**Kick-off: motorised insect building set**

Our toy customers want a building set for children from six: a walking insect robot, built from snap-together rods, connectors and bricks, with a motor inside. It must show how a turning shaft becomes a step. We plan 50,000 sets a year.

**What it must do**
- Walk forward on a dry indoor table or floor, and stand unaided wherever in its step it is switched off.
- Run on two AA cells, 3 V, drawing about 0.8 W, for 6 hours.
- Stay within 260 mm long, 140 mm wide and 150 mm high at every point of its step, to suit the shop display.
- Weigh no more than 200 g with cells.
- Carry at least 12 free studs on its back for the child's own bricks. These are the common kind: 8 mm pitch, studs 4.8 mm across and 1.7 high, brick 9.6, plate 3.2, side holes 4.8 across and 5.8 above the base.

**Children's hands**
- Every joint that the child makes closes by hand with no more than 30 N, and can be taken apart again.
- The cells sit behind a cover that opens only with a tool, and its fastener can't get lost. Motor and wiring stay out of reach.
- A reversed cell, a stalled motor or a limb forced by hand must do no damage.
- EN 71-1 and IEC 62115 apply.

**Cost and shop**
- Factory cost: 4.50 euros a set without cells, moulds included over three years.
- We are a plastics toy moulder. Our moulds may have straight side pulls, but no unscrewing cores. Factory assembly is handwork at a bench, with no adjusting or matching of parts.

Please come back with a layout, the load cases, and an honest list of what still needs testing.

---

## What 200 g asks of one step

At the mass limit the insect weighs 0.2 × 9.81 = 1.96 N, so each side carries about 1 N. If the feet lift the whole body on a 10 mm crank, the shaft needs 1.96 × 10 = 20 mN m. A 15 mm crank would need 29.

The harder case is a child turning a limb by hand: 30 N at 10 mm is 0.3 N m, far more than the motor ever gives.

## One shaft, two cranks

| Choice | Alternative | Why it loses |
|---|---|---|
| One motor, one through shaft | A motor for each side | A second motor and gear train, against 4.50 euros |
| Worm and one spur stage | Spur gears only | 4.4 to 1 a stage gives 85 after three stages, with more gears, and the legs could sink when it is off |
| Cranks pointing the same way | Half a turn apart | Feet 98 mm apart and 20 mm different in height lean the body 11.5° sideways |
| Cells side by side | End to end | 2 × 50.5 = 101 mm, past the hips at 79.5 |
| Two rod sizes | 3.6 mm rods only | At 0.15 N m the shaft's ribs see 45 MPa in shear, above what acetal bears; 6 mm rods see 10 |

Rods of 6 mm everywhere fail too: two facing sockets take 2 × 18.7 = 37.4 mm, more than the short 26.5 mm span.

## A leg that is a four-bar

On each side, in the child's plain view, the front limb is the coupler and the rear leg the rocker. Crank 10, coupler 83.9, rocker 37.5 and base 79.5 mm satisfy 10 + 83.9 < 37.5 + 79.5, so the crank turns fully. The rear leg swings about 33°, and coupler and rocker meet at 55 to 86°, so nothing jams.

The front feet lie 37.5 + 2.8 = 40.3 mm below the crank pins, hence 30 to 50 mm below the shaft. With both cranks in step, they would never leave the floor. The frame's front corners therefore end in skids 35.6 mm below the shaft, which carry the body while the feet swing forward.

The crank pin carries the front foot's load. It overhangs the crank by 15.2 mm to the limb's middle: 1 N × 15.2 / 3.04 mm³ = 5 MPa in its cross of ribs. A forced limb puts 150 / 10 = 15 N there before the clutch slips: 75 MPa, where acetal yields at about 65. The overhang must shrink.

## Spans that close at 45 degrees

Sockets lie 45° apart, and hub distances grow by the root of two: 26.5, 37.5 and 53.0 mm. Each rod is then the diagonal of a square of the next shorter one, and the frame closes without special lengths. Pivots have 0.2 mm of play.

A rod snaps past a 0.28 mm lip on each jaw. The jaw is 0.99 mm thick and bends over about 3.2 mm: 1.5 × 0.99 × 0.28 / 3.2² = 4 % strain. Acetal takes that briefly; ABS would whiten. Connectors and rods are therefore acetal, while bricks and case are ABS. The hip's 0.45 mm lip strains its 0.9 mm jaw by 6 %; it must get lower unless repeated snapping proves harmless.

## From 10,000 rpm to 84

A 130-size motor gives 0.63 mN m at the fuse's 0.5 A. At 45 % efficiency the ratio must be at least 20 / (0.63 × 0.45) = 71. A single-start worm on 27 teeth, then 10 on 44, gives 119.

| At the shaft | mN m |
|---|---|
| Needed at 200 g | 20 |
| Available, continuous | 33 |
| Stall | 105 |
| Clutch slips (estimate) | 150 |

The motor with its shaft is 34 mm long and can't lie across a 29 mm inside width, so it lies lengthwise above the cells, and the worm turns the drive through 90°. The worm is also meant to hold the legs when the power is off, so it needs a slip clutch: two leaves in the output gear ratchet over a grooved drum on the shaft. The worm locks only while friction exceeds 1.57 / 15.7 × cos 20° = 0.09; if grease brings less, the worm must get thicker.

The 6 mm shaft runs in greased bushes moulded in the case, 3 mm long. While it walks, 1 N from the leg and 20 / 11 = 2 N from the gear make 3 / (6 × 3) = 0.2 MPa. No bought bearings or seals are needed.

## Closing the power block

Two cells of up to 14.5 mm and two 1.2 mm walls make the block 31.4 mm wide. The steel gear pin is the dowel between the halves. A second pin runs in a slot that points at it, so the scatter of two mouldings binds nothing and nobody has to match parts.

Shoulders at each plus contact keep a reversed cell's flat end away. The door's screw is waisted to 1.45 mm in a 1.7 mm hole, so its 2 mm thread can't drop out.

Bought parts: motor, slide switch, 0.5 A resettable fuse, 100 nF capacitor, gear pin, screws and nut. The red lead from the plus contact is 65 mm long and lies in a loop, so both ends can be soldered with the halves apart. A second red lead joins switch and fuse, and a black one runs from motor to minus.

## Pieces and how they are made

At 50,000 sets moulding is the only sensible route for the plastics. One set holds 15 amber rods and 20 end links, so those tools have many impressions. The knee pins are amber rods in another colour.

| Pieces | Material | Process | What it asks of the shape |
|---|---|---|---|
| Rods, shaft | Acetal | Injection moulding | Parting along two ribs, so grooves draw |
| Fans, links, corners, brackets | Acetal | Injection moulding | Parting at the lower face; jaws spring off the core |
| Cranks, spacers, deck pins | Acetal | Injection moulding | Drafted or cored bores in spacers and pins |
| Worm, output gear | Acetal | Injection moulding | Worm parted along its axis, no unscrewing |
| Compound gear | PA6 | Injection moulding | Pin gate on the hub |
| Case, door, slider, bricks, wings, eye hubs | ABS | Injection moulding | Walls of about 1 to 1.5 mm, openings sloped for shut-off |
| Eye tyres | TPE | Injection moulding | Tread strips from the mould |
| Cell contacts | Steel DC01, nickel plated | Stamping | Flat strip with embossed bosses |
| Cell springs | Spring steel, nickel plated | Coiling | Closed ends |

## Bench first, then the child

The right half lies on its side and takes two of the three contacts, gears, motor, shaft and switch. The left half, with the plus contact, slides down over the shaft, and three screws close it.

The child fits the cells, then builds the two side frames, the deck, the limbs and rear legs, and last the antennae and eyes. The deck hangs on two pins in front and sits on a stud of the block behind. Cells are changed through the door without taking the insect apart.

## Check against the brief

| Target | Verdict |
|---|---|
| Walks forward | To be tested; estimated 5 to 22 mm/s |
| Stands when switched off | To be tested; depends on the worm locking |
| 3 V, 0.8 W | 0.27 A × 3 V = 0.8 W, estimated; to be tested |
| 6 hours | Needs 0.27 × 6 = 1.6 Ah from alkaline cells; to be tested |
| 260 × 140 × 150 mm | Met: 228 long, 127 over the crank pins, 131 high with the cranks down |
| 200 g | Met by estimate: 165 g |
| 12 free studs | Met: 16 on the top plates |
| Brick sizes | Met: pitch 8, studs 4.8 × 1.7, brick 9.6, plate 3.2, holes 4.8 at 5.8 mm |
| Joints within 30 N | Estimated 25 N for cranks, 40 N to pull them off; other joints to be worked out, all to be tested |
| Cover, captive screw, enclosed wiring | Met, but for the screw's hold: 0.15 mm of thread a side, to be tested |
| Reversed cell, stall, forced limb | Shoulders, fuse and clutch provided; crank pin to be changed, then all to be tested |
| EN 71-1, IEC 62115 | To be tested |
| 4.50 euros | Not costed; parts, labour and moulds must be added up before release. Served by one motor, no circuit board, moulded bearings and repeated pieces |
| No unscrewing cores, no matching | Met |

Weak spots still open:
- It is slow. The shaft's four grooves let the child clip one crank half a turn round, which should be faster but makes it lean.
- The centre of mass lies close above the skids. If it falls ahead of them, the front feet drag, and the skids must move forward.
- A crank holds an estimated 0.16 N m on the shaft, barely above the clutch's 0.15. A forced limb may slip there first, so the clutch must slip earlier, yet above the stall's 0.105.

design.py (build123d, millimetres) builds the pieces and their assembly, and ends with product, the parts list, where each made piece names the folder of its shop programs. Its other words: bodies: what moves as one, the first standing still; joins: how the copies of a body hold; joints: a tree, each at 0 in the pose drawn; loops: pins that close a linkage; couples: gears, screws, belts and cables; springs: their two ends; cables: drawn only; order: each copy with the way it comes from, and how far; show: about six seconds of the product at work; yearly: how many are made in a year; spec: the ratings, loads, sizes and flows of such a product; drives: what moves each axis. Part 1 of 2:

FILE: design.py
"""Motorised rod-and-connector fly: one motor rows two crank-rocker limbs."""
from collections import defaultdict
from functools import cache
from math import acos, asin, atan2, cos, degrees, hypot, pi, radians, sin, sqrt, tan
from typing import NamedTuple

from build123d import *


LOW = (Align.CENTER, Align.CENTER, Align.MIN)
HIGH = (Align.CENTER, Align.CENTER, Align.MAX)
AHEAD = (Align.MIN, Align.CENTER)
CORNER = (Align.MIN, Align.MIN)
DRAFT = 1.0  # walls
RIB_DRAFT = 0.6  # ribs, bores and bricks
SHUT_OFF = 3  # edges of windows, on which the halves of a mould shut
CORNER_R, WEB_R, ROOT_R = 0.6, 0.4, 0.3  # inside corners: between walls, at partitions, at the roots of ribs and bosses
PLAY = 0.2  # between things that turn side by side
LEAD_IN = 0.4  # at the mouths of bores, slots and cradles
# Interference of the push fits, whose faces are held to 0.02 as on bricks
GRIP = 0.08  # studs, which touch thin walls along lines
SLIT_GRIP = 0.06  # slit tubes
RING_GRIP = 0.02  # closed rings


# ---- The rod and connector system. Distances run from a hub's centre along a socket.
class Gauge(NamedTuple):
    rod: float  # rod diameter
    rib: float  # thickness of the rod's four ribs
    end: float  # round length at each end of a rod
    neck: float  # neck diameter
    thick: float  # connector thickness
    wide: float  # over the jaws
    bore: float  # hub bore
    web: float
    floor: float  # socket floor, on which a rod's end bears
    pocket: float  # width of the flange pocket
    root: float  # radius at the jaws' roots
    lock: float  # locking ribs, whose flanks wedge in the neck or the grooves
    ride: float  # how far each jaw opens as a rod is clipped in crosswise
    tip: float  # jaw tips
    barb: float = 0.28  # each jaw's lip over the rod
    pinch: float = 0.04  # how far each jaw stays sprung on a rod that lies end-on
    bite: float = 0.06  # the same, crosswise


SMALL = Gauge(rod=3.6, rib=1.3, end=4.8, neck=2.24, thick=3.7, wide=5.6, bore=3.8, web=0.85, floor=6.1, pocket=3.62, root=0.4, lock=8.2, ride=0.22, tip=11.2)
LARGE = Gauge(rod=6.0, rib=2.1, end=6.0, neck=3.7, thick=6.0, wide=9.2, bore=6.25, web=1.3, floor=10.1, pocket=6.02, root=0.6, lock=13.4, ride=0.27, tip=18.7)
# The hip's socket runs with 0.2 of play behind deeper lips
RUNNING = SMALL._replace(floor=6.0, pocket=3.8, ride=0.35, barb=0.45, pinch=-0.1, bite=-0.12)
# The crank's jaws are relieved at their roots: it clips on with 25 N and off with 40, and holds 0.16 N m
AXLE_CLIP, PIN_CLIP = LARGE._replace(pocket=6.9, root=0.9, web=0.9), SMALL._replace(pocket=3.9, root=0.5)
SOCKET_STEP, HIP_SOCKET = 45, 2
JAW_DRAFT, JAW_ROUND = 0.5, 0.3  # outer faces and corners of the connectors
NECK_NIP = 0.02  # of the locking ribs in a rod's neck
SPAN_AMBER = 37.5  # hub to hub; amber is the diagonal of a black square, grey of an amber one
SPAN_BLACK = SPAN_AMBER / sqrt(2)
SPAN_GREY = SPAN_AMBER * sqrt(2)
LIME_THICK, RED_THICK, STEP_CONE = 23.5, 14.5, 1.5  # large-gauge length of the stepped rods
GATE_POCKET = (9.1, 2.2, 0.5)  # on the red rod, between the fan's jaws and the bracket's ring: from the thick end, long, deep
AXLE_LONG, AXLE_CORE = 86, (1.8, 7.8)  # its ends are cored, across and deep
TEAL_LONG, BLUE_D = 3.0, 6.0
CRANK_R = 10
SKID_DEEP = 9.1  # sole of the front corners, under their hubs

# ---- Layout, from the axle: x to the insect's left, y rearward, z up.
FRAME_X = SPAN_AMBER / 2
LEG_X = FRAME_X + SPAN_BLACK
LIMB_X = LEG_X + SMALL.thick + PLAY
HIP_Y = SPAN_GREY + SPAN_BLACK
CRANK_X = FRAME_X + LARGE.thick / 2 + 2 * TEAL_LONG + PLAY  # inner face
BLUE_LONG = (LIMB_X - SMALL.thick / 2 - PLAY - CRANK_X - LARGE.thick) / 2
AXLE_FLUTED = CRANK_X + LARGE.thick + PLAY / 2  # the round ends begin here, and keep the cranks on
CRANK_PIN_X, KNEE_PIN_X = 22.7, 34.6  # inner ends; the clips lie against the pins' round ends
KNEE_CLIP_LEAN = 8
ANTENNA_SPLAY = 48

# ---- Eyes
TYRE_D, TYRE_WIDE, TYRE_BORE, TYRE_LIP = 23.5, 14, 16.8, 2.5
TREAD_BLOCKS, TREAD_DEEP, TREAD_GROOVE, TREAD_ROW, TREAD_JOG = 24, 0.35, 0.5, 4.8, 0.35
EYE_FACE, STALK_LONG = 42.3, 32  # the face is measured from the axle
HUB_D, HUB_WALL, HUB_DOME, HUB_LONG, HUB_NOTCH = 17.4, 1.2, 1.9, 10.5, 1.2
HUB_TUBE, HUB_SEAT = 7.8, 3  # the slit tube grips the stalk behind its neck

# ---- Deck. Faces mate with common 8 mm bricks: studs 4.8 x 1.7, brick 9.6, plate 3.2, side hole 5.8 up.
PITCH, STUD_D, STUD_H, BRICK_H, PLATE_H, SIDE_HOLE_Z = 8, 4.8, 1.7, 9.6, 3.2, 5.8
BRICK_GAP, BRICK_ROOF, STUD_SEAT, POST_WEB, PLATE_HOLE_D = 0.1, 1.1, 2.0, 1.2, 4.6
DECK_Y, DECK_Z, DECK_ROWS = 25.3, 19.5, 4  # front and underside of the bricks
DECK_PIN_X = 2.5 * PITCH
DECK_PIN_COLLAR_D, DECK_PIN_COLLAR, DECK_PIN_PLUG, DECK_PIN_CORE = 6.6, 2.4, 7.4, 2.8
DECK_PIN_LAND, DECK_PIN_SLIT = 2, (4.5, 1)  # the plug grips at its slit end
BRACKET_Z, BRACKET_SLOPE = 22.4, 8
WING_LONG, WING_FLAT, WING_TIP_H, WING_CROWN, WING_WALL = 102, 32, 2.0, (56, 8.5), 1.2
WING_HUMP = ((78, 6.3), (91, 5.2))  # foot and crown of the bow that carries the grille
WING_SCALLOPS, WING_SCALLOP_R = (39.5, 71), 3
WING_GRILLE, WING_SLOT, WING_SLOT_PITCH = (80, 98), 1.0, 2.1
WING_EDGE_H, WING_NICKS = 2.1, (37, 45, 53, 61, 69, 77)
# The skirt: distance along the wing, reach from the spine's middle, height at the spine.
WING_SKIRT = ((0.25, 11, 9.0), (3.5, 17.8, 9.0), (28, 19, 8.9), (34, 18.6, 5.6), (47, 15.5, 4.8), (77, 8.6, 3.4), (97, 4.6, 2.3))

# ---- Power block
CASE_X, WALL, NOSE_R, NOSE_X, PAD_R = 15.7, 1.2, 19, 14.6, 10
CASE_LOW, CASE_TOP, CASE_REAR, CHIN_Y, CHIN_R, REAR_R = -24.5, 11.5, 76.5, -5.5, 14.5, 2
SHOULDER_Y, SHOULDER_R, NECK_TOP, NECK_R = 30, 4.5, 10.3, 8.5
NOSE_STEP_X, NOSE_RIM_R, NOSE_RIM_H, SHOULDER_BLEND = 5, 17, 0.3, 1.1
NOSE_RING_R, NOSE_SEAM_Y, NOSE_SEAM_Z, NOSE_CREASE = 15.6, -11.3, -6, ((-3.5, -14.9), (0, -11))
FLUTE_FROM, FLUTES, FLUTE_PITCH, FLUTE_WIDE, FLUTE_DEEP, FLUTE_TOP, SMOOTH_TO = 20.5, 27, 1.9, 0.8, 0.2, 4.2, 54
VENT_Y, VENT_LONG, VENT_Z = 25, 8, (5.6, 7.8)
PEG_R, PEG_D, PEG_H, PEG_SEAT, PEG_CORE = 6.83, 4.0, 5.4, 2.8, 1.8
PEGS = [(way * PEG_R / sqrt(2), PEG_R / sqrt(2)) for way in (1, -1)]
CASE_SCREWS = ((-15.5, 0), (1.5, -21.3), (54, -4.7))
WELL_D, BOSS_D, SCREW_SEAT_X, SPIGOT_D, SPIGOT_H = 4.1, 6.1, 2.5, 3.8, 1.2
# The gear pin is the dowel between the halves. The guide pin clocks them in a slot that points at it; spigots and screws have room
GUIDE_AT, GUIDE_D, GUIDE_LONG, GUIDE_PLAY, GUIDE_FLOAT, SPIGOT_PLAY = (70, -2.2), 2.6, 13.8, 0.1, 0.6, 0.4
SADDLE_Y, SADDLE_WIDE = DECK_Y + (DECK_ROWS - 0.5) * PITCH, 7.4  # its stud mates with the deck's rear brick
CASE_SCREW_D, CASE_SCREW_LONG, PILOT_D, CLEAR_D = 2, 8, 1.6, 2.4  # clearance hole to ISO 273, medium
RIB = 1.0  # all inner ribs
INNER_X = CASE_X - WALL

# Gear train, 119 to 1
MODULE, PRESSURE_ANGLE, BACKLASH, SHIFT = 0.5, 20, 0.08, 0.3
WHEEL_TEETH, PINION_TEETH, GEAR_TEETH, WORM_D = 27, 10, 44, 5
WHEEL_WIDE, PINION_TO, GEAR_X, GEAR_WIDE, GEAR_WEB = 3, 8.4, 5.9, 4, 1.4
JOURNAL_LONG, COLLAR_D, COLLAR_LONG, FLANGE_D = 3, 8.4, 1, 9.5
FLANGE_X = GEAR_X - (GEAR_WIDE + PLAY) / 2  # the axle's flange, beside the output gear
# Slip clutch: two leaves in the output gear ratchet over a grooved drum on the axle at 0.15 N m, when the teeth bear 23 MPa
DRUM = LARGE._replace(rod=8, rib=3.6, ride=0.33)
CLUTCH_LEAF, CLUTCH_RIM_R, CLUTCH_PAD, DRUM_CORE = 0.9, 8.8, 5.2, (2.8, 1.4)
GEAR_PIN_D, GEAR_PIN_LONG, GEAR_PIN_SEAT, GEAR_PIN_PRESS = 2, 28, 6, 0.03
MOTOR_Y, MOTOR_Z = 19, 0.4  # front face, axis
WORM_FROM, WORM_LONG, WORM_COLLAR = 2, 11.2, 1.5  # from the motor's face; the thread runs on past the wheel's teeth, for the shaft's end play
LEAD = pi * MODULE
GEAR_CENTRES = MODULE * (PINION_TEETH + GEAR_TEETH) / 2 - 0.1  # set close: under load the bearings' play parts them
IDLER_Z = MOTOR_Z - (WORM_D + MODULE * WHEEL_TEETH) / 2
IDLER_Y = sqrt(GEAR_CENTRES**2 - IDLER_Z**2)

# Motor: a 130 can
MOTOR_D, MOTOR_FLATS, MOTOR_LONG, MOTOR_CAP, MOTOR_BOSS_D, MOTOR_BOSS_H = 20.1, 15.1, 25, 5, 6.1, 1.6
SHAFT_D, SHAFT_LONG, TERMINAL_X, TERMINAL_LONG, TERMINAL_WIDE, TERMINAL_THICK = 2, 9, 6.6, 3, 2, 0.4
CRADLE_Y, MOTOR_STOP_Y = 35, MOTOR_Y + MOTOR_LONG + 0.15

# Slide switch, worked sideways at the rear wall
SWITCH_Z, SWITCH_SIZE, SWITCH_PIN_PITCH, SWITCH_PIN_LONG = 6.2, (12.7, 6.9, 8), 4.7, 3.2
LEVER_SIZE, SWITCH_TRAVEL = (4, 3, 4), 4
KNOB_SIZE, FLANGE_SIZE, KNOB_GROOVE = (6.4, 5.4, 6), (15.6, 7.4, 1), 0.9  # the slider
KNOB_RIB_D, KNOB_RIB_FROM, KNOB_GRIP = 0.8, 2, 0.04  # its socket clears the lever's sides and end, and four ribs grip it
SWITCH_FACE = CASE_REAR - WALL - FLANGE_SIZE[2] - 2 * PLAY
SWITCH_Y = SWITCH_FACE - SWITCH_SIZE[2]

# Resettable fuse on the motor's terminal
FUSE_D, FUSE_THICK, FUSE_PITCH, FUSE_LEGS, WIRE_D = 7.4, 3, 5.1, (7.8, 5.4), 0.5
FUSE_AT = Vector(TERMINAL_X + (TERMINAL_THICK + WIRE_D) / 2, MOTOR_Y + MOTOR_LONG + 1.4 + FUSE_LEGS[0], MOTOR_Z + 0.6 + FUSE_PITCH / 2)

# Cell bay for two IEC LR6 (AA) cells: 49.2 to 50.5 long, 14.5 across, with a pip 5.5 across and 1 high at least
CELL_D, CELL_LONG, CELL_X, CELL_Z = 14.3, 50.3, 7.25, -16
BAY_TOP, BAY_LOW, BAY_X, BULKHEAD_Y = -8.3, CASE_LOW + WALL, 14.6, 17.7
PIP_GAP, PIP_SHOULDER = 6.8, 0.55  # two shoulders keep the flat end of a reversed cell off each plus contact
SIGN_SIZE, SIGN_RELIEF, SIGN_Z, SIGN_Y = 3.6, 0.3, -11, (27, 67)  # polarity signs on the bay's walls
STRIP, CONTACT_WIDE, CONTACT_LOW, CONTACT_BARB, BARB_X, BARB_BITE = 0.3, 11, -21.8, 0.4, 4.4, 0.05
TAG_WIDE, TAG_LONG, TOP_LIP = 2.4, 5.5, 1.8
END_BOSS, BRIDGE_BOSS = (4.4, 0.5), (3.6, 1.2)  # across the top, high
BRIDGE_Y, MINUS_Y = BULKHEAD_Y + RIB + 0.25, CASE_REAR - WALL - 0.25  # backs of the plates
PLUS_Y = MINUS_Y - (BRIDGE_BOSS[1] - END_BOSS[1])  # out of line with the minus plate, so that each half's ribs stop the other's plate
# Springs at the minus ends: 5 N on a cell, 3.9 N on the shortest, and 880 MPa when shut solid
SPRING_D, SPRING_WIRE, SPRING_COILS, SPRING_FREE = 6.5, 0.5, 2.5, 8.5
SPRING_FITTED = PLUS_Y - END_BOSS[1] - CELL_LONG - BRIDGE_Y - 2 * STRIP
DOOR_Y, DOOR_TO, DOOR_GAP, DOOR_SCREW_Y, TONGUE_WIDE = 11.7, 73.9, 0.15, 15.65, 6  # the opening's ends, at its corners
LEDGE_Y = DOOR_Y - BAY_X * tan(radians(SHUT_OFF)) - WALL
DOOR_RIB, DOOR_RIB_Y, DOOR_RIB_H = 1.15, (23, 71), (4, 2.8)  # between the cells, beside them
NUT_FLATS, NUT_H, NUT_Z, DOOR_SCREW_D, DOOR_SCREW_PITCH, DOOR_SCREW_LONG = 4, 1.6, BAY_LOW + RIB + 0.1, 2, 0.4, 5
NUT_FRONT, NUT_ROOF = DOOR_SCREW_Y - NUT_FLATS / 2 - 0.04, NUT_Z + NUT_H + 0.2
WAIST_D, WAIST_LONG, CAPTIVE_HOLE_D = 1.45, 2, 1.7  # the screw is driven through the door once, and its waist then stays in it


def slope(angle):
    return tan(radians(angle))


# ---- Rods
def flank_foot(g):
    """Where the two 45 degree flanks of a locking rib would meet, from the socket's middle."""
    return g.rib / sqrt(2) - g.bite


def cross_half(g):
    """Half the width of a rod that lies with its grooves toward the jaws."""
    return (g.rib / 2 + sqrt(g.rod**2 - g.rib**2) / 2) / sqrt(2)


def rod_half(g, plain):
    """Half section of one end of a rod, along x from 0: flange, neck and shank."""
    middle, foot = g.lock - g.floor, flank_foot(g) + NECK_NIP
    r, edge = g.rod / 2, 0.65 * g.root
    with BuildSketch() as half:
        Polygon((0, 0), (plain, 0), (plain, r), (middle + r - foot, r), (middle, foot), (middle - r + foot, r), (edge, r), (0, r - edge), align=None)
        fillet(half.vertices().sort_by_distance((middle, foot))[0], (g.neck / 2 - foot) / (sqrt(2) - 1))
    return half.sketch


def grooves(g, start, stop):
    """The four grooves that leave a rod its cross of ribs."""
    with BuildPart() as cutter:
        with BuildSketch(Plane.YZ.offset(start)):
            with GridLocations(g.rod + g.rib, g.rod + g.rib, 2, 2):
                RectangleRounded(g.rod, g.rod, g.rib / 5)
        extrude(amount=stop - start)
    return cutter.part


def rod_long(span, first=SMALL):
    return span - first.floor - SMALL.floor


def plain_rod(g, long, fluted_from):
    with BuildPart() as rod:
        with BuildSketch():
            add(rod_half(g, long / 2))
            mirror(about=Plane.YZ.offset(long / 2))
        revolve(axis=Axis.X)
        add(grooves(g, fluted_from, long - fluted_from), mode=Mode.SUBTRACT)
    return rod.part


def stepped_rod(span, thick_long):
    long = rod_long(span, LARGE)
    thin_from = thick_long + STEP_CONE
    with BuildPart() as rod:
        with BuildSketch():
            add(rod_half(SMALL, long - thin_from))
            mirror(about=Plane.YZ.offset(long / 2), mode=Mode.REPLACE)
            add(rod_half(LARGE, thick_long))
            Polygon((thick_long, 0), (thin_from, 0), (thin_from, SMALL.rod / 2), (thick_long, LARGE.rod / 2), align=None)
        revolve(axis=Axis.X)
        add(grooves(LARGE, LARGE.end, thick_long - 0.5), mode=Mode.SUBTRACT)
        if long - thin_from > 2 * SMALL.end:
            add(grooves(SMALL, thin_from + 0.5, long - SMALL.end), mode=Mode.SUBTRACT)
    return rod.part


def make_black_rod():
    return plain_rod(SMALL, rod_long(SPAN_BLACK), SMALL.end)


def make_amber_rod():
    return plain_rod(SMALL, rod_long(SPAN_AMBER), SMALL.end)


def make_grey_rod():
    return plain_rod(SMALL, rod_long(SPAN_GREY), SMALL.end)


def make_eye_stalk():
    return plain_rod(LARGE, STALK_LONG, LARGE.end)


def make_axle():
    """A large rod about its middle."""
    half, (core, deep) = AXLE_LONG / 2, AXLE_CORE
    collar, flange, drum_to = JOURNAL_LONG - CASE_X + PLAY / 2, FLANGE_X, GEAR_X + GEAR_WIDE / 2
    with BuildPart() as axle:
        with BuildSketch():
            with Locations((-half, 0)):
                add(rod_half(LARGE, half))
                Polygon((0, 0), (deep, 0), (deep, core / 2 - deep * slope(RIB_DRAFT)), (0, core / 2), align=None, mode=Mode.SUBTRACT)
            mirror(about=Plane.YZ)
            for start, d in ((collar, COLLAR_D), (flange - COLLAR_LONG, FLANGE_D)):
                with Locations((start, 0)):
                    Rectangle(COLLAR_LONG, d / 2, align=CORNER)
            Polygon((flange, 0), (drum_to, 0), (drum_to, DRUM.rod / 2 - LEAD_IN), (drum_to - LEAD_IN, DRUM.rod / 2), (flange, DRUM.rod / 2), align=None)
        revolve(axis=Axis.X)
        for start, stop in ((-AXLE_FLUTED, -CASE_X), (collar + COLLAR_LONG, flange - COLLAR_LONG), (drum_to, CASE_X - JOURNAL_LONG), (CASE_X, AXLE_FLUTED)):
            add(grooves(LARGE, start, stop), mode=Mode.SUBTRACT)
        add(grooves(DRUM, flange, drum_to), mode=Mode.SUBTRACT)
        for side in (Plane.XY, Plane.XY.rotated((180, 0, 0))):  # the drum is cored from both sides
            with BuildSketch(side.offset(WALL / 2)), Locations((flange + PLAY, 0)):
                RectangleRounded(*DRUM_CORE, 0.4, align=AHEAD)
            extrude(amount=DRUM.rod / 2, taper=-RIB_DRAFT, mode=Mode.SUBTRACT)
    return axle.part


def make_lime_rod():
    return stepped_rod(SPAN_GREY, LIME_THICK)


def make_red_rod():
    """Jaws and a ring grip nearly all its length, whichever way it is turned, so the gate lies sunk in one rib."""
    at, long, deep = GATE_POCKET
    with BuildPart() as rod:
        add(stepped_rod(SPAN_AMBER, RED_THICK))
        with BuildSketch(), Locations((at, -LARGE.rod / 2)):
            Trapezoid(long, deep, 60, align=(Align.CENTER, Align.MIN))
        extrude(amount=LARGE.rib, both=True, mode=Mode.SUBTRACT)
    return rod.part


def make_deck_pin():
    face = DECK_Y + BRICK_GAP - LARGE.floor
    slip_r, land_r, end = (STUD_D - SLIT_GRIP) / 2, (STUD_D + SLIT_GRIP) / 2, face + DECK_PIN_PLUG
    land = end - 0.6 - DECK_PIN_LAND
    with BuildPart() as pin:
        with BuildSketch() as half:
            add(rod_half(LARGE, face - DECK_PIN_COLLAR))
            with Locations((face - DECK_PIN_COLLAR, 0)):
                Rectangle(DECK_PIN_COLLAR, DECK_PIN_COLLAR_D / 2, align=CORNER)
            fillet([v for v in half.vertices() if v.Y > LARGE.rod / 2 + 0.1], 0.25)
            Polygon((face, 0), (end, 0), (end, land_r - 0.3), (end - 0.6, land_r), (land, land_r), (land - 0.3, slip_r), (face, slip_r), align=None)
            Polygon((LARGE.end, 0), (end, 0), (end, DECK_PIN_CORE / 2), (LARGE.end, DECK_PIN_CORE / 2 - (end - LARGE.end) * slope(RIB_DRAFT)), align=None, mode=Mode.SUBTRACT)  # cored
        revolve(axis=Axis.X)
        with BuildSketch(), Locations((end, 0)):
            SlotOverall(2 * DECK_PIN_SLIT[0], DECK_PIN_SLIT[1])
        extrude(amount=STUD_D, both=True, mode=Mode.SUBTRACT)
    return pin.part


# ---- Connectors
def groove_start(g):
    """The notch behind a locking rib, in which the edge of a crosswise rod lies; the jaw's groove runs on from there."""
    notch = cross_half(g) + 0.03
    return g.lock + notch - flank_foot(g), notch


def socket_slot(g):
    """One socket seen from above: flange pocket, locking ribs, jaws and their lead-in."""
    pocket, crest, foot, jaw, lead = g.pocket / 2, cross_half(g) - g.ride, flank_foot(g), g.rod / 2 - g.barb, g.rod / 14
    start, notch = groove_start(g)
    side = [(g.floor, pocket), (g.lock - pocket + foot, pocket), (g.lock - crest + foot, crest), (g.lock + crest - foot, crest), (start, notch),
            (start + 2 * (notch - jaw), jaw), (g.tip - lead, jaw), (g.tip, jaw + lead), (g.tip + 1, jaw + lead)]
    with BuildSketch() as slot:
        Polygon(*[(x, -y) for x, y in side], *side[::-1], align=None)
        fillet(slot.vertices().group_by(Axis.X)[0], g.root)
        fillet([v for v in slot.vertices() if abs(abs(v.Y) - crest) < 1e-6], 0.4)
    return slot.sketch


def lip_height(g):
    """Where a jaw's groove ends in its lips, above and below the middle."""
    return sqrt((g.rod / 2 - g.pinch) ** 2 - (g.rod / 2 - g.barb) ** 2)


def jaw_grooves(g):
    """The grooves that pinch a rod end-on, and the ramps that lead it in from either face."""
    start, jaw = groove_start(g)[0] + 0.02, g.rod / 2 - g.barb
    ramp = [(jaw - 0.05, lip_height(g) + 0.1), (jaw + 0.25, g.thick / 2 + 0.1), (jaw + 0.3, g.thick)]
    side = [(y, -z) for y, z in ramp[::-1]] + ramp
    with BuildPart() as cutter:
        with BuildSketch(Plane.YZ.offset(start)):
            Circle(g.rod / 2 - g.pinch)
            Polygon(*side, *[(-y, z) for y, z in side[::-1]], align=None)
        extrude(amount=g.tip + 0.5 - start)
    return cutter.part


def web_pockets(g, sockets):
    with BuildSketch() as pockets:
        with PolarLocations(0, sockets, 0, SOCKET_STEP * sockets):
            Rectangle(g.floor - g.web, g.wide - 2 * g.web, align=AHEAD)
        Circle(g.wide / 2, mode=Mode.SUBTRACT)
        if sockets > 1:
            with PolarLocations(0, sockets - 1, SOCKET_STEP / 2, SOCKET_STEP * (sockets - 1)):
                Rectangle(g.floor + 1, g.web, align=AHEAD, mode=Mode.SUBTRACT)
        fillet(pockets.vertices(), g.web / 2)
    return pockets.sketch


def connector_skin(g, sockets):
    """Hub and arms, drafted from the lower face."""
    with BuildPart() as skin:
        with BuildSketch(Plane.XY.offset(-g.thick / 2)) as plan:
            Circle(g.wide / 2)
            with PolarLocations(0, sockets, 0, SOCKET_STEP * sockets):
                Rectangle(g.tip, g.wide, align=AHEAD)
            fillet([v for v in plan.vertices() if hypot(v.X, v.Y) > g.floor], JAW_ROUND)
        extrude(amount=g.thick, taper=JAW_DRAFT)
    return skin.part


def connector(g, sockets, running=None):
    with BuildPart() as fan:
        add(connector_skin(g, sockets))
        extrude(web_pockets(g, sockets), g.thick, both=True, mode=Mode.SUBTRACT)
        for k in range(sockets):
            socket = RUNNING if k == running else g
            with BuildSketch():
                add(socket_slot(socket), rotation=k * SOCKET_STEP)
            extrude(amount=g.thick, both=True, mode=Mode.SUBTRACT)
            add(jaw_grooves(socket), rotation=(0, 0, k * SOCKET_STEP), mode=Mode.SUBTRACT)
        Cylinder(g.bore / 2, g.thick, mode=Mode.SUBTRACT)
        chamfer([e for e in fan.edges().filter_by(GeomType.CIRCLE) if abs(e.radius - g.bore / 2) < 1e-6], 0.15)
    return fan.part


def make_end_link():
    return connector(SMALL, 1)


def corner(fan):
    """A fan of three with its middle socket on +x. The outer jaw ends in a flat sole"""
    with BuildPart() as skid:
        add(fan, rotation=(0, 0, -SOCKET_STEP))
        with Locations(Pos(0, -SKID_DEEP) * Rot(-JAW_DRAFT, 0, 0)):
            Box(2 * SMALL.tip, SMALL.wide, 2 * SMALL.thick, align=(Align.CENTER, Align.MAX, Align.CENTER), mode=Mode.SUBTRACT)
    return skid.part


def make_black_corner():
    return corner(connector(SMALL, 3))


def make_grey_fan():
    return connector(SMALL, 4)


def make_red_fan():
    return connector(SMALL, 5)


def make_hip_fan():
    return connector(SMALL, 5, HIP_SOCKET)


def make_yellow_fan():
    return connector(LARGE, 4)


def make_crank():
    """A large and a small socket back to back; the axle lies at the origin, the pin on -x."""
    back, front = LARGE.tip - LARGE.lock, -CRANK_R - SMALL.tip + SMALL.lock
    root, waist = LARGE.floor - LARGE.lock, -CRANK_R + SMALL.lock - SMALL.floor
    side = [(front, SMALL.wide / 2), (waist, SMALL.wide / 2), (root, LARGE.wide / 2), (back, LARGE.wide / 2)]
    window = [(waist + SMALL.web, SMALL.wide / 2 - 0.7), (root - AXLE_CLIP.web, LARGE.wide / 2 - 1.3)]
    thin = LARGE.thick / 2 - SMALL.thick
    with BuildPart() as crank:
        with BuildSketch() as plan:
            Polygon(*[(x, -y) for x, y in side], *side[::-1], align=None)
            fillet([v for v in plan.vertices() if front < v.X < back], 4)
            with Locations((-LARGE.lock, 0)):
                add(socket_slot(AXLE_CLIP), mode=Mode.SUBTRACT)
            with Locations(Location((SMALL.lock - CRANK_R, 0), 180)):
                add(socket_slot(PIN_CLIP), mode=Mode.SUBTRACT)
            Polygon(*[(x, -y) for x, y in window], *window[::-1], align=None, mode=Mode.SUBTRACT)
            fillet(plan.face().inner_wires()[0].vertices(), 0.4)
            fillet([v for v in plan.vertices() if (v.X < front + 1e-6 or v.X > back - 1e-6) and abs(abs(v.Y) - (SMALL if v.X < 0 else LARGE).wide / 2) < 1e-6], JAW_ROUND)
        extrude(amount=LARGE.thick / 2, both=True)
        with BuildSketch(Plane.XZ):
            Polygon((front, thin), (front, -LARGE.thick / 2), (root - LARGE.web, -LARGE.thick / 2), (waist, thin), align=None)
        extrude(amount=LARGE.wide, both=True, mode=Mode.SUBTRACT)
    return crank.part


BRACKET_ASIDE, BRACKET_SOCKET_Z, BRACKET_TIP = FRAME_X - DECK_PIN_X, DECK_Z + SIDE_HOLE_Z - BRACKET_Z, LARGE.tip - 0.3
BRACKET_YAW = degrees(atan2(BRACKET_ASIDE, (LARGE.floor + LARGE.tip) / 2))


def bracket_skin():
    g = LARGE
    with BuildPart() as skin:
        with BuildSketch(Plane.XY.offset(-g.thick / 2 - 1)) as plan:
            Circle(g.wide / 2)
            Rectangle(BRACKET_TIP, g.wide, align=AHEAD, rotation=BRACKET_YAW)
            fillet([v for v in plan.vertices() if v.X > g.floor], JAW_ROUND)
        extrude(amount=2 * g.thick, taper=JAW_DRAFT)
        Box(3 * g.tip, 3 * g.wide, g.thick, rotation=(0, -BRACKET_SLOPE, 0), mode=Mode.INTERSECT)
    return skin.part


def make_left_bracket():
    """A large end link that climbs from the red rod to the deck pin."""
    g, bore = LARGE, (LARGE.rod - RING_GRIP) / 2
    with BuildPart() as link:
        add(bracket_skin())
        with BuildSketch():
            add(web_pockets(g, 1), rotation=BRACKET_YAW)
            with Locations((0, BRACKET_ASIDE)):  # the socket is set over to meet the brick's hole without bending
                add(socket_slot(g))
            Circle(bore)
        extrude(amount=2 * g.thick, both=True, mode=Mode.SUBTRACT)
        with Locations((0, BRACKET_ASIDE, BRACKET_SOCKET_Z)):
            add(jaw_grooves(g), mode=Mode.SUBTRACT)
        with Locations((0, 0, -g.thick / 2 - 1)):  # lead-in
            Cone(bore + LEAD_IN, bore, 2.2, align=LOW, mode=Mode.SUBTRACT)
    return link.part


def make_right_bracket():
    with BuildPart() as link:
        mirror(make_left_bracket(), about=Plane.XZ)
    return link.part


def spacer(outer, bore, long):
    with BuildPart() as ring:
        with BuildSketch(Plane.XZ) as half:
            lean = long / 2 * slope(RIB_DRAFT)
            Polygon((bore / 2 + lean, -long / 2), (outer / 2 - lean, -long / 2), (outer / 2, 0), (outer / 2 - lean, long / 2), (bore / 2 + lean, long / 2), (bore / 2, 0), align=None)
            fillet([v for v in half.vertices() if abs(v.Y) > 0.1], 0.3)
        revolve(axis=Axis.Z)
    return ring.part


def make_teal_spacer():
    return spacer(LARGE.wide, LARGE.bore, TEAL_LONG)


def make_blue_spacer():
    return spacer(BLUE_D, SMALL.bore, BLUE_LONG)


# ---- Eyes
def make_eye_tyre():
    r, step = TYRE_D / 2, 360 / TREAD_BLOCKS
    with BuildPart() as tyre:
        with BuildSketch(Plane.XZ) as half:
            seat, lip = HUB_D / 2 - 0.15, TYRE_WIDE - TYRE_LIP
            Polygon((seat, 0), (r, 0), (r, TYRE_WIDE), (TYRE_BORE / 2, TYRE_WIDE), (TYRE_BORE / 2 - 0.2, lip), (seat, lip), align=None)
            fillet(half.vertices().group_by(Axis.X)[-1], 0.6)
        revolve(axis=Axis.Z)
        # three rows of blocks, the middle one staggered, between two zigzag grooves
        low, high = (TYRE_WIDE - TREAD_ROW) / 2, (TYRE_WIDE + TREAD_ROW) / 2
        with BuildPart(mode=Mode.PRIVATE) as tread:
            for start, stop, turn in ((-1, low + TREAD_JOG, 0), (low - TREAD_JOG, high + TREAD_JOG, step / 2), (high - TREAD_JOG, TYRE_WIDE + 1, 0)):
                with Locations(Location((0, 0, start), (0, 0, turn)) * Pos(r, 0)):
                    Box(2 * TREAD_DEEP, TREAD_GROOVE, stop - start, align=LOW)
            for z, turn in ((low - TREAD_JOG, step / 4), (low + TREAD_JOG, -step / 4), (high + TREAD_JOG, step / 4), (high - TREAD_JOG, -step / 4)):
                with Locations(Location((0, 0, z), (0, 0, turn)) * Pos(r, 0)):
                    Box(2 * TREAD_DEEP - 0.1, r * radians(step / 2), TREAD_GROOVE)
        with PolarLocations(0, TREAD_BLOCKS):
            add(tread.part, mode=Mode.SUBTRACT)
    return tyre.part


def make_eye_hub():
    """A domed cap on a tube; z = 0 is the rim of the dome."""
    r, bore = HUB_D / 2, (LARGE.rod - SLIT_GRIP) / 2
    tube, lean = bore + 1.9, HUB_LONG * slope(RIB_DRAFT)
    seat, mouth = 0.5 - HUB_TUBE, (bore + lean, HUB_DOME)
    with BuildPart() as hub:
        with BuildSketch(Plane.XZ):
            with BuildLine():
                RadiusArc(mouth, (r - lean, 0), 16)
                Polyline((r - lean, 0), (r, -HUB_LONG), (r - HUB_WALL, -HUB_LONG), (r - HUB_WALL - lean, -0.8), (tube + lean, 0.2),
                         (tube, -HUB_TUBE), (bore + 0.3, -HUB_TUBE), (bore, seat), (bore, seat + HUB_SEAT), mouth)
            make_face()
        revolve(axis=Axis.Z)
        Box(2 * bore + 1.9, HUB_NOTCH, HUB_DOME + 1, align=LOW, mode=Mode.SUBTRACT)
        with BuildSketch(Plane.YZ), Locations((0, -HUB_TUBE)):  # the tube is slit below the notches
            Trapezoid(HUB_NOTCH, HUB_TUBE - 0.9, 90 - RIB_DRAFT, align=(Align.CENTER, Align.MIN))
        extrude(amount=tube + 0.5, both=True, mode=Mode.SUBTRACT)
    return hub.part


# ---- Deck
def studs(across, along):
    with BuildPart() as knobs:
        with GridLocations(PITCH, PITCH, across, along):
            Cylinder(STUD_D / 2, STUD_H, align=LOW)
        fillet(knobs.edges().group_by(Axis.Z)[-1], 0.25)
    return knobs.part


def brick_skin(across, along, high):
    with BuildPart() as skin:
        with BuildSketch():
            RectangleRounded(across * PITCH - 2 * BRICK_GAP, along * PITCH - 2 * BRICK_GAP, 0.7)
        extrude(amount=high, taper=RIB_DRAFT)
        fillet(skin.edges().group_by(Axis.Z)[-1], 0.4)
        with Locations((0, 0, high)):
            add(studs(across, along))
    return skin.part


def post(d, high):
    """What stands between the studs inside a brick; in a narrow one a web ties it to both walls."""
    rest = high - STUD_SEAT
    with BuildPart() as pillar:
        Cylinder(d / 2, STUD_SEAT, align=LOW)
        with Locations((0, 0, STUD_SEAT)):
            Cone(d / 2, d / 2 + rest * slope(RIB_DRAFT), rest, align=LOW)
        if d < STUD_D:
            with BuildSketch(Plane.XZ):
                Trapezoid(POST_WEB + 2 * high * slope(RIB_DRAFT), high, 90 - RIB_DRAFT, rotation=180, align=(Align.CENTER, Align.MAX))
            extrude(amount=PITCH / 2, both=True)
    return pillar.part


def brick_room(across, along, high):
    """The hollow of a brick: a straight seat that grips the studs, and draft above it."""
    seat, rest = STUD_D - GRIP, high - BRICK_ROOF - STUD_SEAT
    with BuildPart() as room:
        Box((across - 1) * PITCH + seat, (along - 1) * PITCH + seat, STUD_SEAT, align=LOW)
        extrude(room.faces().sort_by(Axis.Z)[-1], rest, taper=RIB_DRAFT)
        with GridLocations(PITCH, PITCH, across - 1, max(along - 1, 1)):
            add(post(hypot(PITCH, PITCH * (along > 1)) - seat, high), mode=Mode.SUBTRACT)
    return room.part


def make_red_brick():
    with BuildPart() as brick:
        add(brick_skin(3, 1, BRICK_H))
        add(brick_room(3, 1, BRICK_H), mode=Mode.SUBTRACT)
    return brick.part


def make_pin_brick():
    boss = STUD_D + 2 * BRICK_ROOF
    with BuildPart() as brick:
        add(brick_skin(2, 1, BRICK_H))
        add(brick_room(2, 1, BRICK_H), mode=Mode.SUBTRACT)
        with BuildSketch(Plane.XZ):
            with Locations((0, SIDE_HOLE_Z)):
                Circle(boss / 2)
            Polygon((-boss / 2, SIDE_HOLE_Z), (boss / 2, SIDE_HOLE_Z), (boss / 2 + 0.05, BRICK_H - 0.2), (-boss / 2 - 0.05, BRICK_H - 0.2), align=None)
        extrude(amount=PITCH / 2 - 1, both=True)
        with Locations((0, 0, SIDE_HOLE_Z)):
            Cylinder(STUD_D / 2, PITCH, rotation=(90, 0, 0), mode=Mode.SUBTRACT)
    return brick.part


def make_deck_plate():
    with BuildPart() as plate:
        add(brick_skin(2, DECK_ROWS, PLATE_H))
        add(brick_room(2, DECK_ROWS, PLATE_H), mode=Mode.SUBTRACT)
        with GridLocations(PITCH, PITCH, 1, DECK_ROWS - 1):
            Cone(PLATE_HOLE_D / 2 + PLATE_H * slope(RIB_DRAFT), PLATE_HOLE_D / 2, PLATE_H, align=LOW, mode=Mode.SUBTRACT)
    return plate.part


def skirt(rows, inset):
    """The hollowed flare of a wing, lofted along y; with an inset, the room beneath it."""
    root, low = PITCH / 2 - BRICK_GAP, -0.5 * bool(inset)
    sections = []
    for y, reach, high in rows:
        lean = 1 + (high - WING_EDGE_H) / (reach - root + 2)
        inner = (root + 0.1, high - inset * lean) if inset else (root - 0.3, high)
        outer = (reach - inset - 0.05, WING_EDGE_H - inset)
        sag = (inner[1] - outer[1]) / 4 + 0.01
        with BuildSketch(Plane.XZ.offset(-y)) as section:
            with BuildLine():
                Polyline(inner, (inner[0] - 0.12 * bool(inset), low), (reach - inset, low), outer)
                ThreePointArc(outer, ((inner[0] + outer[0]) / 2, (inner[1] + outer[1]) / 2 - sag), inner)
            make_face()
            if inset:
                fillet([v for v in section.vertices() if v.Y > 0], WEB_R)
        sections.append(section.sketch)
    with BuildPart() as flare:
        loft(sections, ruled=True)
    return flare.part


def spine_side(inset):
    """Side outline of a wing's spine: level under the studs, then bowed down, and bowed again under the grille."""
    top, tip = BRICK_H - inset, WING_TIP_H - inset
    crown, foot, hump = ((y, z - inset) for y, z in (WING_CROWN, *WING_HUMP))
    with BuildPart() as prism:
        with BuildSketch(Plane.YZ):
            with BuildLine():
                Polyline((WING_FLAT, top), (-1, top), (-1, -1), (WING_LONG + 1, -1), (WING_LONG + 1, tip))
                ThreePointArc((WING_LONG + 1, tip), hump, foot)
                ThreePointArc(foot, crown, (WING_FLAT, top))
            make_face()
        extrude(amount=PITCH, both=True)
    return prism.part


def scallops(r, taper):
    with BuildPart() as cutter:
        with Locations(*[(-PITCH / 2 - 0.7, y, -1) for y in WING_SCALLOPS]):
            Cone(r, r + taper * (BRICK_H + 2) * slope(RIB_DRAFT), BRICK_H + 2, align=LOW)
    return cutter.part


@cache
def wing_skin():
    """The left wing from above; its front edge lies at y = 0, the middle of its spine at x = 0."""
    with BuildPart() as skin:
        with BuildSketch():
            with Locations((0, (WING_LONG + BRICK_GAP) / 2)):
                Rectangle(PITCH - 2 * BRICK_GAP, WING_LONG - BRICK_GAP)
        extrude(amount=BRICK_H + 1, taper=RIB_DRAFT)
        add(spine_side(0), mode=Mode.INTERSECT)
        add(skirt(WING_SKIRT, 0))
        add(scallops(WING_SCALLOP_R, 1), mode=Mode.SUBTRACT)
        with Locations((0, DECK_ROWS * PITCH / 2, BRICK_H)):
            add(studs(1, DECK_ROWS))
        with BuildSketch():
            with Locations((0, sum(WING_GRILLE) / 2)), GridLocations(WING_SLOT_PITCH, 0, 3, 1):
                Rectangle(WING_SLOT, WING_GRILLE[1] - WING_GRILLE[0])
        extrude(amount=BRICK_H, taper=-RIB_DRAFT, mode=Mode.SUBTRACT)
    return skin.part


@cache
def make_left_wing():
    seat, hollow_to = STUD_D - GRIP, WING_GRILLE[0] - WING_WALL
    start = (PITCH - seat) / 2
    with BuildPart() as channel:
        with Locations((0, (start + hollow_to) / 2)):
            Box(seat, hollow_to - start, STUD_SEAT, align=LOW)
        extrude(channel.faces().sort_by(Axis.Z)[-1], BRICK_H, taper=RIB_DRAFT)
        add(spine_side(WING_WALL), mode=Mode.INTERSECT)
        fillet([e for e in channel.edges() if min(v.Z for v in e.vertices()) > STUD_SEAT + 0.1 and abs(e.center().X) > 1], CORNER_R)
        add(scallops(WING_SCALLOP_R + WING_WALL, 1), mode=Mode.SUBTRACT)
        with Locations(*[(0, PITCH * k) for k in range(1, DECK_ROWS)]):  # posts between the studs
            add(post(PITCH - seat, BRICK_H), rotation=(0, 0, 90), mode=Mode.SUBTRACT)
    first, second, *rest = WING_SKIRT[:-1]
    with BuildPart() as wing:
        add(wing_skin())
        add(channel.part, mode=Mode.SUBTRACT)
        add(skirt([(first[0] + WING_WALL + 0.2, *first[1:]), (second[0] + WING_WALL, *second[1:]), *rest], WING_WALL), mode=Mode.SUBTRACT)
        with Locations(*[(PITCH / 2 + 2, y, 0) for y in WING_NICKS]):  # nicks in the rim, at the stud pitch
            Box(2 * PITCH, STUD_D - 1, 0.8, align=(Align.MIN, Align.CENTER, Align.MIN), mode=Mode.SUBTRACT)
    return wing.part


def make_right_wing():
    with BuildPart() as wing:
        mirror(make_left_wing(), about=Plane.YZ)
    return wing.part


# ---- Power block. A half is built on +x of the parting, and draws off along x.
def cone_x(y, z, start, stop, d, lean=0.0):
    """A round boss or hole along x, d across at its start; lean is the draft toward its stop."""
    with BuildPart() as peg:
        with Locations(Plane.YZ.offset(start) * Pos(y, z)):
            if lean:
                Cone(d / 2, d / 2 + (stop - start) * slope(lean), stop - start, align=LOW)
            else:
                Cylinder(d / 2, stop - start, align=LOW)
    return peg.part


def block_x(y0, y1, z0, z1, start=0.0, stop=CASE_X, lean=RIB_DRAFT):
    """A rib that thickens toward the side wall or, with a negative lean, a notch that narrows."""
    long, high = (abs(size) + 2 * start * slope(lean) for size in (y1 - y0, z1 - z0))
    grow = (stop - start) * slope(lean)
    with BuildPart() as rib:
        with Locations(Plane((start, (y0 + y1) / 2, (z0 + z1) / 2), x_dir=(0, 0, 1), z_dir=(0, 1, 0))):
            Wedge(high, stop - start, long, -grow, -grow, high + grow, long + grow, align=(Align.CENTER, Align.MIN, Align.CENTER))
    return rib.part


def mouth_x(y, z, x, d):
    """The lead-in of a bore of diameter d that opens at x."""
    return cone_x(y, z, x, x + LEAD_IN + 0.05, d + 2 * LEAD_IN, -45)


def flare_x(y0, y1, z0, z1):
    """The lead-in of a slot or cradle that opens at the seam."""
    return block_x(y0 - LEAD_IN, y1 + LEAD_IN, z0 - LEAD_IN, z1 + LEAD_IN, 0, LEAD_IN, -45)


def window_x(y0, y1, z0, z1, deep):
    """A notch through a wall, of that size at its far end. It widens toward the seam, so that the mould can shut off on it."""
    grow = deep * slope(SHUT_OFF)
    return block_x(y0 - grow, y1 + grow, z0 - grow, z1 + grow, -1, deep, -SHUT_OFF)


def slot_x(start, stop, wide, lean):
    """The guide pin's slot, or the boss round it; it is that wide at its start, and points at the gear pin."""
    y, z = GUIDE_AT
    big_end, long = (stop, start - stop) if lean > 0 else (start, stop - start)
    with BuildPart() as prism:
        with BuildSketch():
            SlotCenterToCenter(GUIDE_FLOAT, wide + 2 * (big_end - start) * slope(lean))
        extrude(amount=abs(long), taper=abs(lean))
    with BuildPart() as slot:
        with Locations(Plane((big_end, y, z), x_dir=(0, IDLER_Y - y, IDLER_Z - z), z_dir=(long, 0, 0))):
            add(prism.part)
    return slot.part


def off_seam(edges):
    return [e for e in edges if e.center().X > 0.1]


def case_body(inset):
    """Nose, chin, neck and belly as one solid; with an inset, the room inside, whose corners are rounded."""
    half = CASE_X - inset
    lean, low, front, rear = half * slope(DRAFT), CASE_LOW + inset, CHIN_Y + inset, CASE_REAR - inset
    with BuildPart() as body:
        for top, r, start, stop in ((NECK_TOP, NECK_R, front, CRADLE_Y if inset else rear), (CASE_TOP, SHOULDER_R, SHOULDER_Y + inset, rear)):
            with BuildPart() as length:
                with BuildSketch(Plane.XZ.offset(-rear - 1)) as section:
                    Polygon((0, low), (half, low + lean), (half, top - inset - lean), (0, top - inset), align=None)
                    fillet(section.vertices().group_by(Axis.X)[-1].sort_by(Axis.Y)[-1], r - inset)
                extrude(amount=rear + 2 - front)
                with BuildSketch(Plane.XY.offset(low - 1)) as plan:
                    Polygon((0, start), (half, start + lean), (half, stop - lean), (0, stop), align=None)
                    if not inset:
                        fillet(plan.vertices().sort_by_distance((half, stop))[0], REAR_R)
                    if start == front:
                        fillet(plan.vertices().sort_by_distance((half, start))[0], CHIN_R - inset)
                extrude(amount=CASE_TOP - CASE_LOW + 2, mode=Mode.INTERSECT)
                floor, ends = length.faces().sort_by(Axis.Z)[0], length.faces().sort_by(Axis.Y)
                if start == front and inset:
                    fillet([e for e in off_seam(floor.edges()) if e.center().Y < stop - 1], CORNER_R)
                elif start > front:
                    rims = ends[0].edges() + ends[-1].edges() if inset else ends[0].edges()
                    fillet([e for e in off_seam(rims) if e.center().Z > low + 1], CORNER_R if inset else SHOULDER_BLEND)
        r = NOSE_R - inset
        rim = NOSE_X + NOSE_RIM_H
        edge = [(NOSE_X - inset, r - lean)] if inset else [
            (NOSE_X, NOSE_RIM_R), (rim, NOSE_RIM_R + NOSE_RIM_H), (rim, r - lean - 0.45), (NOSE_X, r - lean - 0.15), (NOSE_STEP_X + 0.05, r - 0.3), (NOSE_STEP_X, r - 0.1)]
        with BuildSketch() as nose:
            Polygon((0, 0), (half, 0), (half, PAD_R - inset), (NOSE_X - inset, PAD_R - inset + 0.5), *edge, (0, r), align=None)
            if inset:
                fillet([nose.vertices().sort_by_distance(at)[0] for at in ((half, PAD_R - inset), *edge)], CORNER_R)
        revolve(axis=Axis.X)
    return body.part


@cache
def case_skin(left):
    """The outside of a half: flutes, seams, pegs, saddle and screw wells."""
    with BuildPart() as skin:
        add(case_body(0))
        with BuildSketch(Plane.YZ.offset(NOSE_X - FLUTE_DEEP)):
            Circle(NOSE_RING_R)
            with Locations((0, NOSE_SEAM_Z)):
                Rectangle(2 * NOSE_R, NOSE_R, align=(Align.CENTER, Align.MAX), mode=Mode.INTERSECT)
            Circle(NOSE_RING_R - FLUTE_WIDE, mode=Mode.SUBTRACT)
            with Locations((NOSE_SEAM_Y, 0)):
                Rectangle(FLUTE_WIDE, 2 * sqrt((NOSE_RING_R - FLUTE_WIDE / 2) ** 2 - NOSE_SEAM_Y**2))
            with Locations((NOSE_SEAM_Y, NOSE_SEAM_Z)):
                Rectangle(sqrt((NOSE_RING_R - FLUTE_WIDE / 2) ** 2 - NOSE_SEAM_Z**2) + NOSE_SEAM_Y, FLUTE_WIDE / 2, align=(Align.MAX, Align.MAX))
            SlotArc(Edge.make_line(*NOSE_CREASE), FLUTE_WIDE / 2)
            with Locations((CHIN_Y + CHIN_R / 2 + 0.5, 0)):
                Rectangle(NOSE_R, 2 * NOSE_R, align=AHEAD, mode=Mode.SUBTRACT)
        extrude(amount=1, mode=Mode.SUBTRACT)
        with BuildSketch(Plane.YZ.offset(CASE_X - FLUTE_DEEP)):
            for k in range(FLUTES):
                y = FLUTE_FROM + k * FLUTE_PITCH
                with Locations((y, CASE_LOW)):
                    Rectangle(FLUTE_WIDE, (CASE_TOP if y > SMOOTH_TO else FLUTE_TOP) - CASE_LOW, align=(Align.CENTER, Align.MIN))
            with Locations((FLUTE_FROM, FLUTE_TOP)):
                Rectangle((FLUTES - 1) * FLUTE_PITCH, FLUTE_WIDE, align=AHEAD)
        extrude(amount=1, mode=Mode.SUBTRACT)
        for y, z in PEGS:  # they lock the yellow fan
            with Locations(Plane.YZ.offset(CASE_X) * Pos(y, z)):
                Cylinder(PEG_D / 2, PEG_SEAT, align=LOW)
                with Locations((0, 0, PEG_SEAT)):
                    Cone(PEG_D / 2, PEG_D / 2 - 0.15, PEG_H - PEG_SEAT, align=LOW)
        fillet(skin.edges().group_by(Axis.X)[-1], 0.4)
        with BuildPart() as saddle:  # it carries the deck
            add(block_x(SADDLE_Y - SADDLE_WIDE / 2, SADDLE_Y + SADDLE_WIDE / 2, CASE_TOP - WALL / 2, DECK_Z, 0, SADDLE_WIDE / 2, -RIB_DRAFT))
            with Locations((0, SADDLE_Y, DECK_Z - PLAY)):
                Cylinder(STUD_D / 2, STUD_H + PLAY, align=LOW)
            fillet(saddle.edges().group_by(Axis.Z)[-1], 0.25)
            split(bisect_by=Plane.YZ)
        for y, z in CASE_SCREWS:
            add(cone_x(y, z, SCREW_SEAT_X if left else CASE_SCREW_LONG - 0.5, CASE_X + 1, WELL_D - 0.1, RIB_DRAFT), mode=Mode.SUBTRACT)
    return skin.part


def contact_slot(back, way, boss=None):
    """Lips and stops at one end of the bay, between which a plate slides in; at a plus end, of that boss, the shoulders too."""
    edge = CELL_X + CONTACT_WIDE / 2
    face = back - way * STRIP
    lip = face - way * (edge * slope(RIB_DRAFT) + 0.04)
    wall, start = (CASE_REAR - WALL / 2, TONGUE_WIDE / 2 + 0.6) if way > 0 else (BULKHEAD_Y + RIB / 2, 0)
    nose = face - way * (boss[1] + PIP_SHOULDER) if boss else lip - way * 0.9
    ribs = [block_x(nose, wall, BAY_LOW, CONTACT_LOW, start), block_x(nose, lip, BAY_LOW + 0.5, CONTACT_LOW + 1, start),
            *(block_x(lip, wall, CELL_Z + up - RIB / 2, CELL_Z + up + RIB / 2, edge + 0.03) for up in (-4.2, 4.2))]
    # Between the plus and minus plates, a rib of each half crosses the seam and bears on the other half's plate.
    across = CELL_X - CONTACT_WIDE / 2 - 0.05
    top_from = across + 0.1 if back == PLUS_Y else 0
    ribs.append(block_x(nose, lip, BAY_TOP - TOP_LIP, BAY_TOP + 0.5, top_from))
    if boss:
        ribs += [block_x(nose, nose + way * 0.85, BAY_LOW + 0.5, CELL_Z - PIP_GAP / 2, start), block_x(nose, nose + way * 0.85, CELL_Z + PIP_GAP / 2, BAY_TOP, top_from)]
    if back == PLUS_Y:
        ribs.append(block_x(back + edge * slope(RIB_DRAFT), wall, CELL_Z - 1.5, CELL_Z + 1.5))
    return ribs

def seam_stop(left):
    """What stands across the seam between the plus and minus plates."""
    wedge, across = (CELL_X + CONTACT_WIDE / 2) * slope(RIB_DRAFT), CELL_X - CONTACT_WIDE / 2 - 0.05
    if left:
        return block_x(PLUS_Y + wedge, CASE_REAR - WALL - 0.02, CELL_Z - 1.5, CELL_Z + 1.5, -across, 0)
    lip = MINUS_Y - STRIP - wedge - 0.04
    return block_x(lip - 0.9, lip, BAY_TOP - TOP_LIP, BAY_TOP - 0.05, -across, 0)


def chamber(y0, y1, z0, ribs=()):
    """The room between two partitions and above a third, less the ribs and bosses that stand in it. All their roots are rounded."""
    with BuildPart() as room:
        add(case_body(WALL))
        add(block_x(y0, y1, z0, 2 * NOSE_R, lean=-RIB_DRAFT), mode=Mode.INTERSECT)
        fillet([e for e in off_seam(room.edges()) if min(abs(e.center().Y - y0), abs(e.center().Y - y1), abs(e.center().Z - z0)) < 0.2], WEB_R)
        for rib in ribs:
            add(rib, mode=Mode.SUBTRACT)
            fillet(off_seam(room.edges(Select.NEW)), ROOT_R)
    return room.part


def gear_room(left):
    """Ahead of the bulkhead, with the door's ledge and nut trap, the axle's bush and the gear pin's boss."""
    ledge = block_x(LEDGE_Y, BULKHEAD_Y + RIB / 2, CASE_LOW, NUT_Z)
    trap = block_x(NUT_FRONT - RIB, BULKHEAD_Y + RIB / 2, CASE_LOW, NUT_ROOF + RIB)
    bush = cone_x(0, 0, bush_face(left), CASE_X, LARGE.bore + 2 * WALL + 2 * LEAD_IN, RIB_DRAFT)
    boss = cone_x(IDLER_Y, IDLER_Z, pin_face(left), CASE_X, GEAR_PIN_D + 2 * WALL, RIB_DRAFT)
    with BuildPart() as room:
        add(chamber(-2 * NOSE_R, BULKHEAD_Y, 2 * CASE_LOW, [ledge, trap, bush, boss]))
        add(block_x(NUT_FRONT, BULKHEAD_Y, NUT_Z, NUT_ROOF, 0, INNER_X, -RIB_DRAFT))
        add(flare_x(NUT_FRONT + 0.1, BULKHEAD_Y - 0.1, NUT_Z + 0.1, NUT_ROOF - 0.1))
        add(block_x(DOOR_SCREW_Y - RIB / 2, DOOR_SCREW_Y + RIB / 2, NUT_Z - RIB / 2, NUT_ROOF + RIB / 2, NUT_FLATS / 2 + 0.4), mode=Mode.SUBTRACT)
    return room.part


def motor_room():
    """Over the shelf, with the motor's cradle and the notches for its bearings and terminals."""
    front, floor = BULKHEAD_Y + RIB + 0.1, BAY_TOP + RIB
    with BuildPart() as room:
        add(chamber(front, MOTOR_STOP_Y, floor, [block_x(CRADLE_Y - RIB / 2, CRADLE_Y + RIB / 2, BAY_TOP, CASE_TOP, TERMINAL_X + 0.4)]))
        with BuildSketch(Plane.XZ.offset(-CRADLE_Y)):
            with Locations((0, MOTOR_Z)):
                Circle(MOTOR_D / 2 + 0.03)
                Rectangle(MOTOR_D + 1, MOTOR_FLATS, mode=Mode.INTERSECT)
        extrude(amount=RIB, both=True)
        with Locations((0, BULKHEAD_Y, MOTOR_Z)):
            Cylinder(MOTOR_BOSS_D / 2 + 0.05, 4, rotation=(90, 0, 0))
        add(block_x(MOTOR_STOP_Y - 1, MOTOR_STOP_Y + 3, MOTOR_Z - 3.3, MOTOR_Z + 3.3, -1, TERMINAL_X + 2, -RIB_DRAFT))
        add(flare_x(front, MOTOR_STOP_Y, floor + LEAD_IN + 0.2, MOTOR_Z + MOTOR_FLATS / 2))
    return room.part


def switch_room(left):
    """Behind the motor, with the switch's cradle and the guide pin or its boss."""
    low, high = (SWITCH_Z + way * (SWITCH_SIZE[1] / 2 + 0.08) for way in (-1, 1))
    ribs = [block_x(y, y + RIB, low - 1.4, CASE_TOP) for y in (SWITCH_Y - RIB - 0.15, SWITCH_Y + 2, SWITCH_FACE - RIB - 1.2)]
    guide = slot_x(0, CASE_X, GUIDE_D + 2 * RIB, RIB_DRAFT) if left else cone_x(*GUIDE_AT, 0, CASE_X, GUIDE_D, RIB_DRAFT)
    with BuildPart() as room:
        add(chamber(MOTOR_STOP_Y + RIB, 2 * CASE_REAR, BAY_TOP + RIB, [*ribs, guide]))
        add(block_x(SWITCH_Y - 0.05, SWITCH_FACE, low, high, 0, SWITCH_SIZE[0] / 2 + 0.05, -RIB_DRAFT))
        add(flare_x(SWITCH_Y - 0.15, SWITCH_FACE, low, high))
        add(block_x(SWITCH_Y - 3, SWITCH_Y, SWITCH_Z - 1.3, SWITCH_Z + 1.3, -1, SWITCH_PIN_PITCH + 1.2, -RIB_DRAFT))
    return room.part


def case_windows():
    """The door's opening, the slot for its tongue and the slider's slot."""
    slot, travel = KNOB_SIZE[1] / 2 + 0.25, (KNOB_SIZE[0] + SWITCH_TRAVEL) / 2 + 0.3
    return [window_x(DOOR_Y, DOOR_TO, CASE_LOW, BAY_LOW + 0.3, BAY_X),
            window_x(DOOR_TO - 0.5, CASE_REAR, BAY_LOW, BAY_LOW + WALL + 0.3, TONGUE_WIDE / 2 + 0.15),
            window_x(SWITCH_FACE, CASE_REAR, SWITCH_Z - slot, SWITCH_Z + slot, travel)]


def cell_bay(left):
    """Under the shelf, with the door's opening, the contacts' slots and the polarity signs."""
    front, rear = BULKHEAD_Y + RIB + 0.1, PLUS_Y if left else MINUS_Y
    opening, tongue_slot, _ = case_windows()
    with BuildPart() as room:
        add(case_body(WALL))
        add(block_x(front, 2 * CASE_REAR, 2 * CASE_LOW, BAY_TOP, lean=-RIB_DRAFT), mode=Mode.INTERSECT)
        fillet(room.edges().group_by(Axis.X)[-1].sort_by(Axis.Z)[-1], WEB_R)
        add(opening)
        add(block_x(BRIDGE_Y + 1, DOOR_TO - 0.5, CASE_LOW - 1, CELL_Z + 2.5, -1, BAY_X, -DRAFT))  # room for the fattest cells
        add(block_x(LEDGE_Y, front, BAY_LOW, NUT_Z), mode=Mode.SUBTRACT)
        add(contact_slot(BRIDGE_Y, -1, None if left else BRIDGE_BOSS), mode=Mode.SUBTRACT)
        add(contact_slot(rear, 1, END_BOSS if left else None), mode=Mode.SUBTRACT)
        add(block_x(rear - STRIP - 0.2, CASE_REAR - WALL, BAY_TOP - 0.5, BAY_TOP + 2, -1, CELL_X + TAG_WIDE / 2 + 0.5, -DRAFT))
        add(flare_x(BRIDGE_Y + 0.25, BRIDGE_Y + STRIP + 0.15, CONTACT_LOW, BAY_TOP))
        add(tongue_slot)
        with BuildSketch(Plane.YZ.offset(INNER_X - SIGN_RELIEF)):
            with Locations(*[(y, SIGN_Z) for y in SIGN_Y]):
                Rectangle(SIGN_SIZE, RIB)
            with Locations((SIGN_Y[left], SIGN_Z)):
                Rectangle(RIB, SIGN_SIZE)
        extrude(amount=WALL, mode=Mode.SUBTRACT)
    return room.part


def bush_face(left):
    """The axle's drum runs against the left bush, its collar against the right one."""
    return GEAR_X + (GEAR_WIDE + PLAY) / 2 if left else CASE_X - JOURNAL_LONG


def pin_face(left):
    return (PINION_TO if left else WHEEL_WIDE / 2) + PLAY
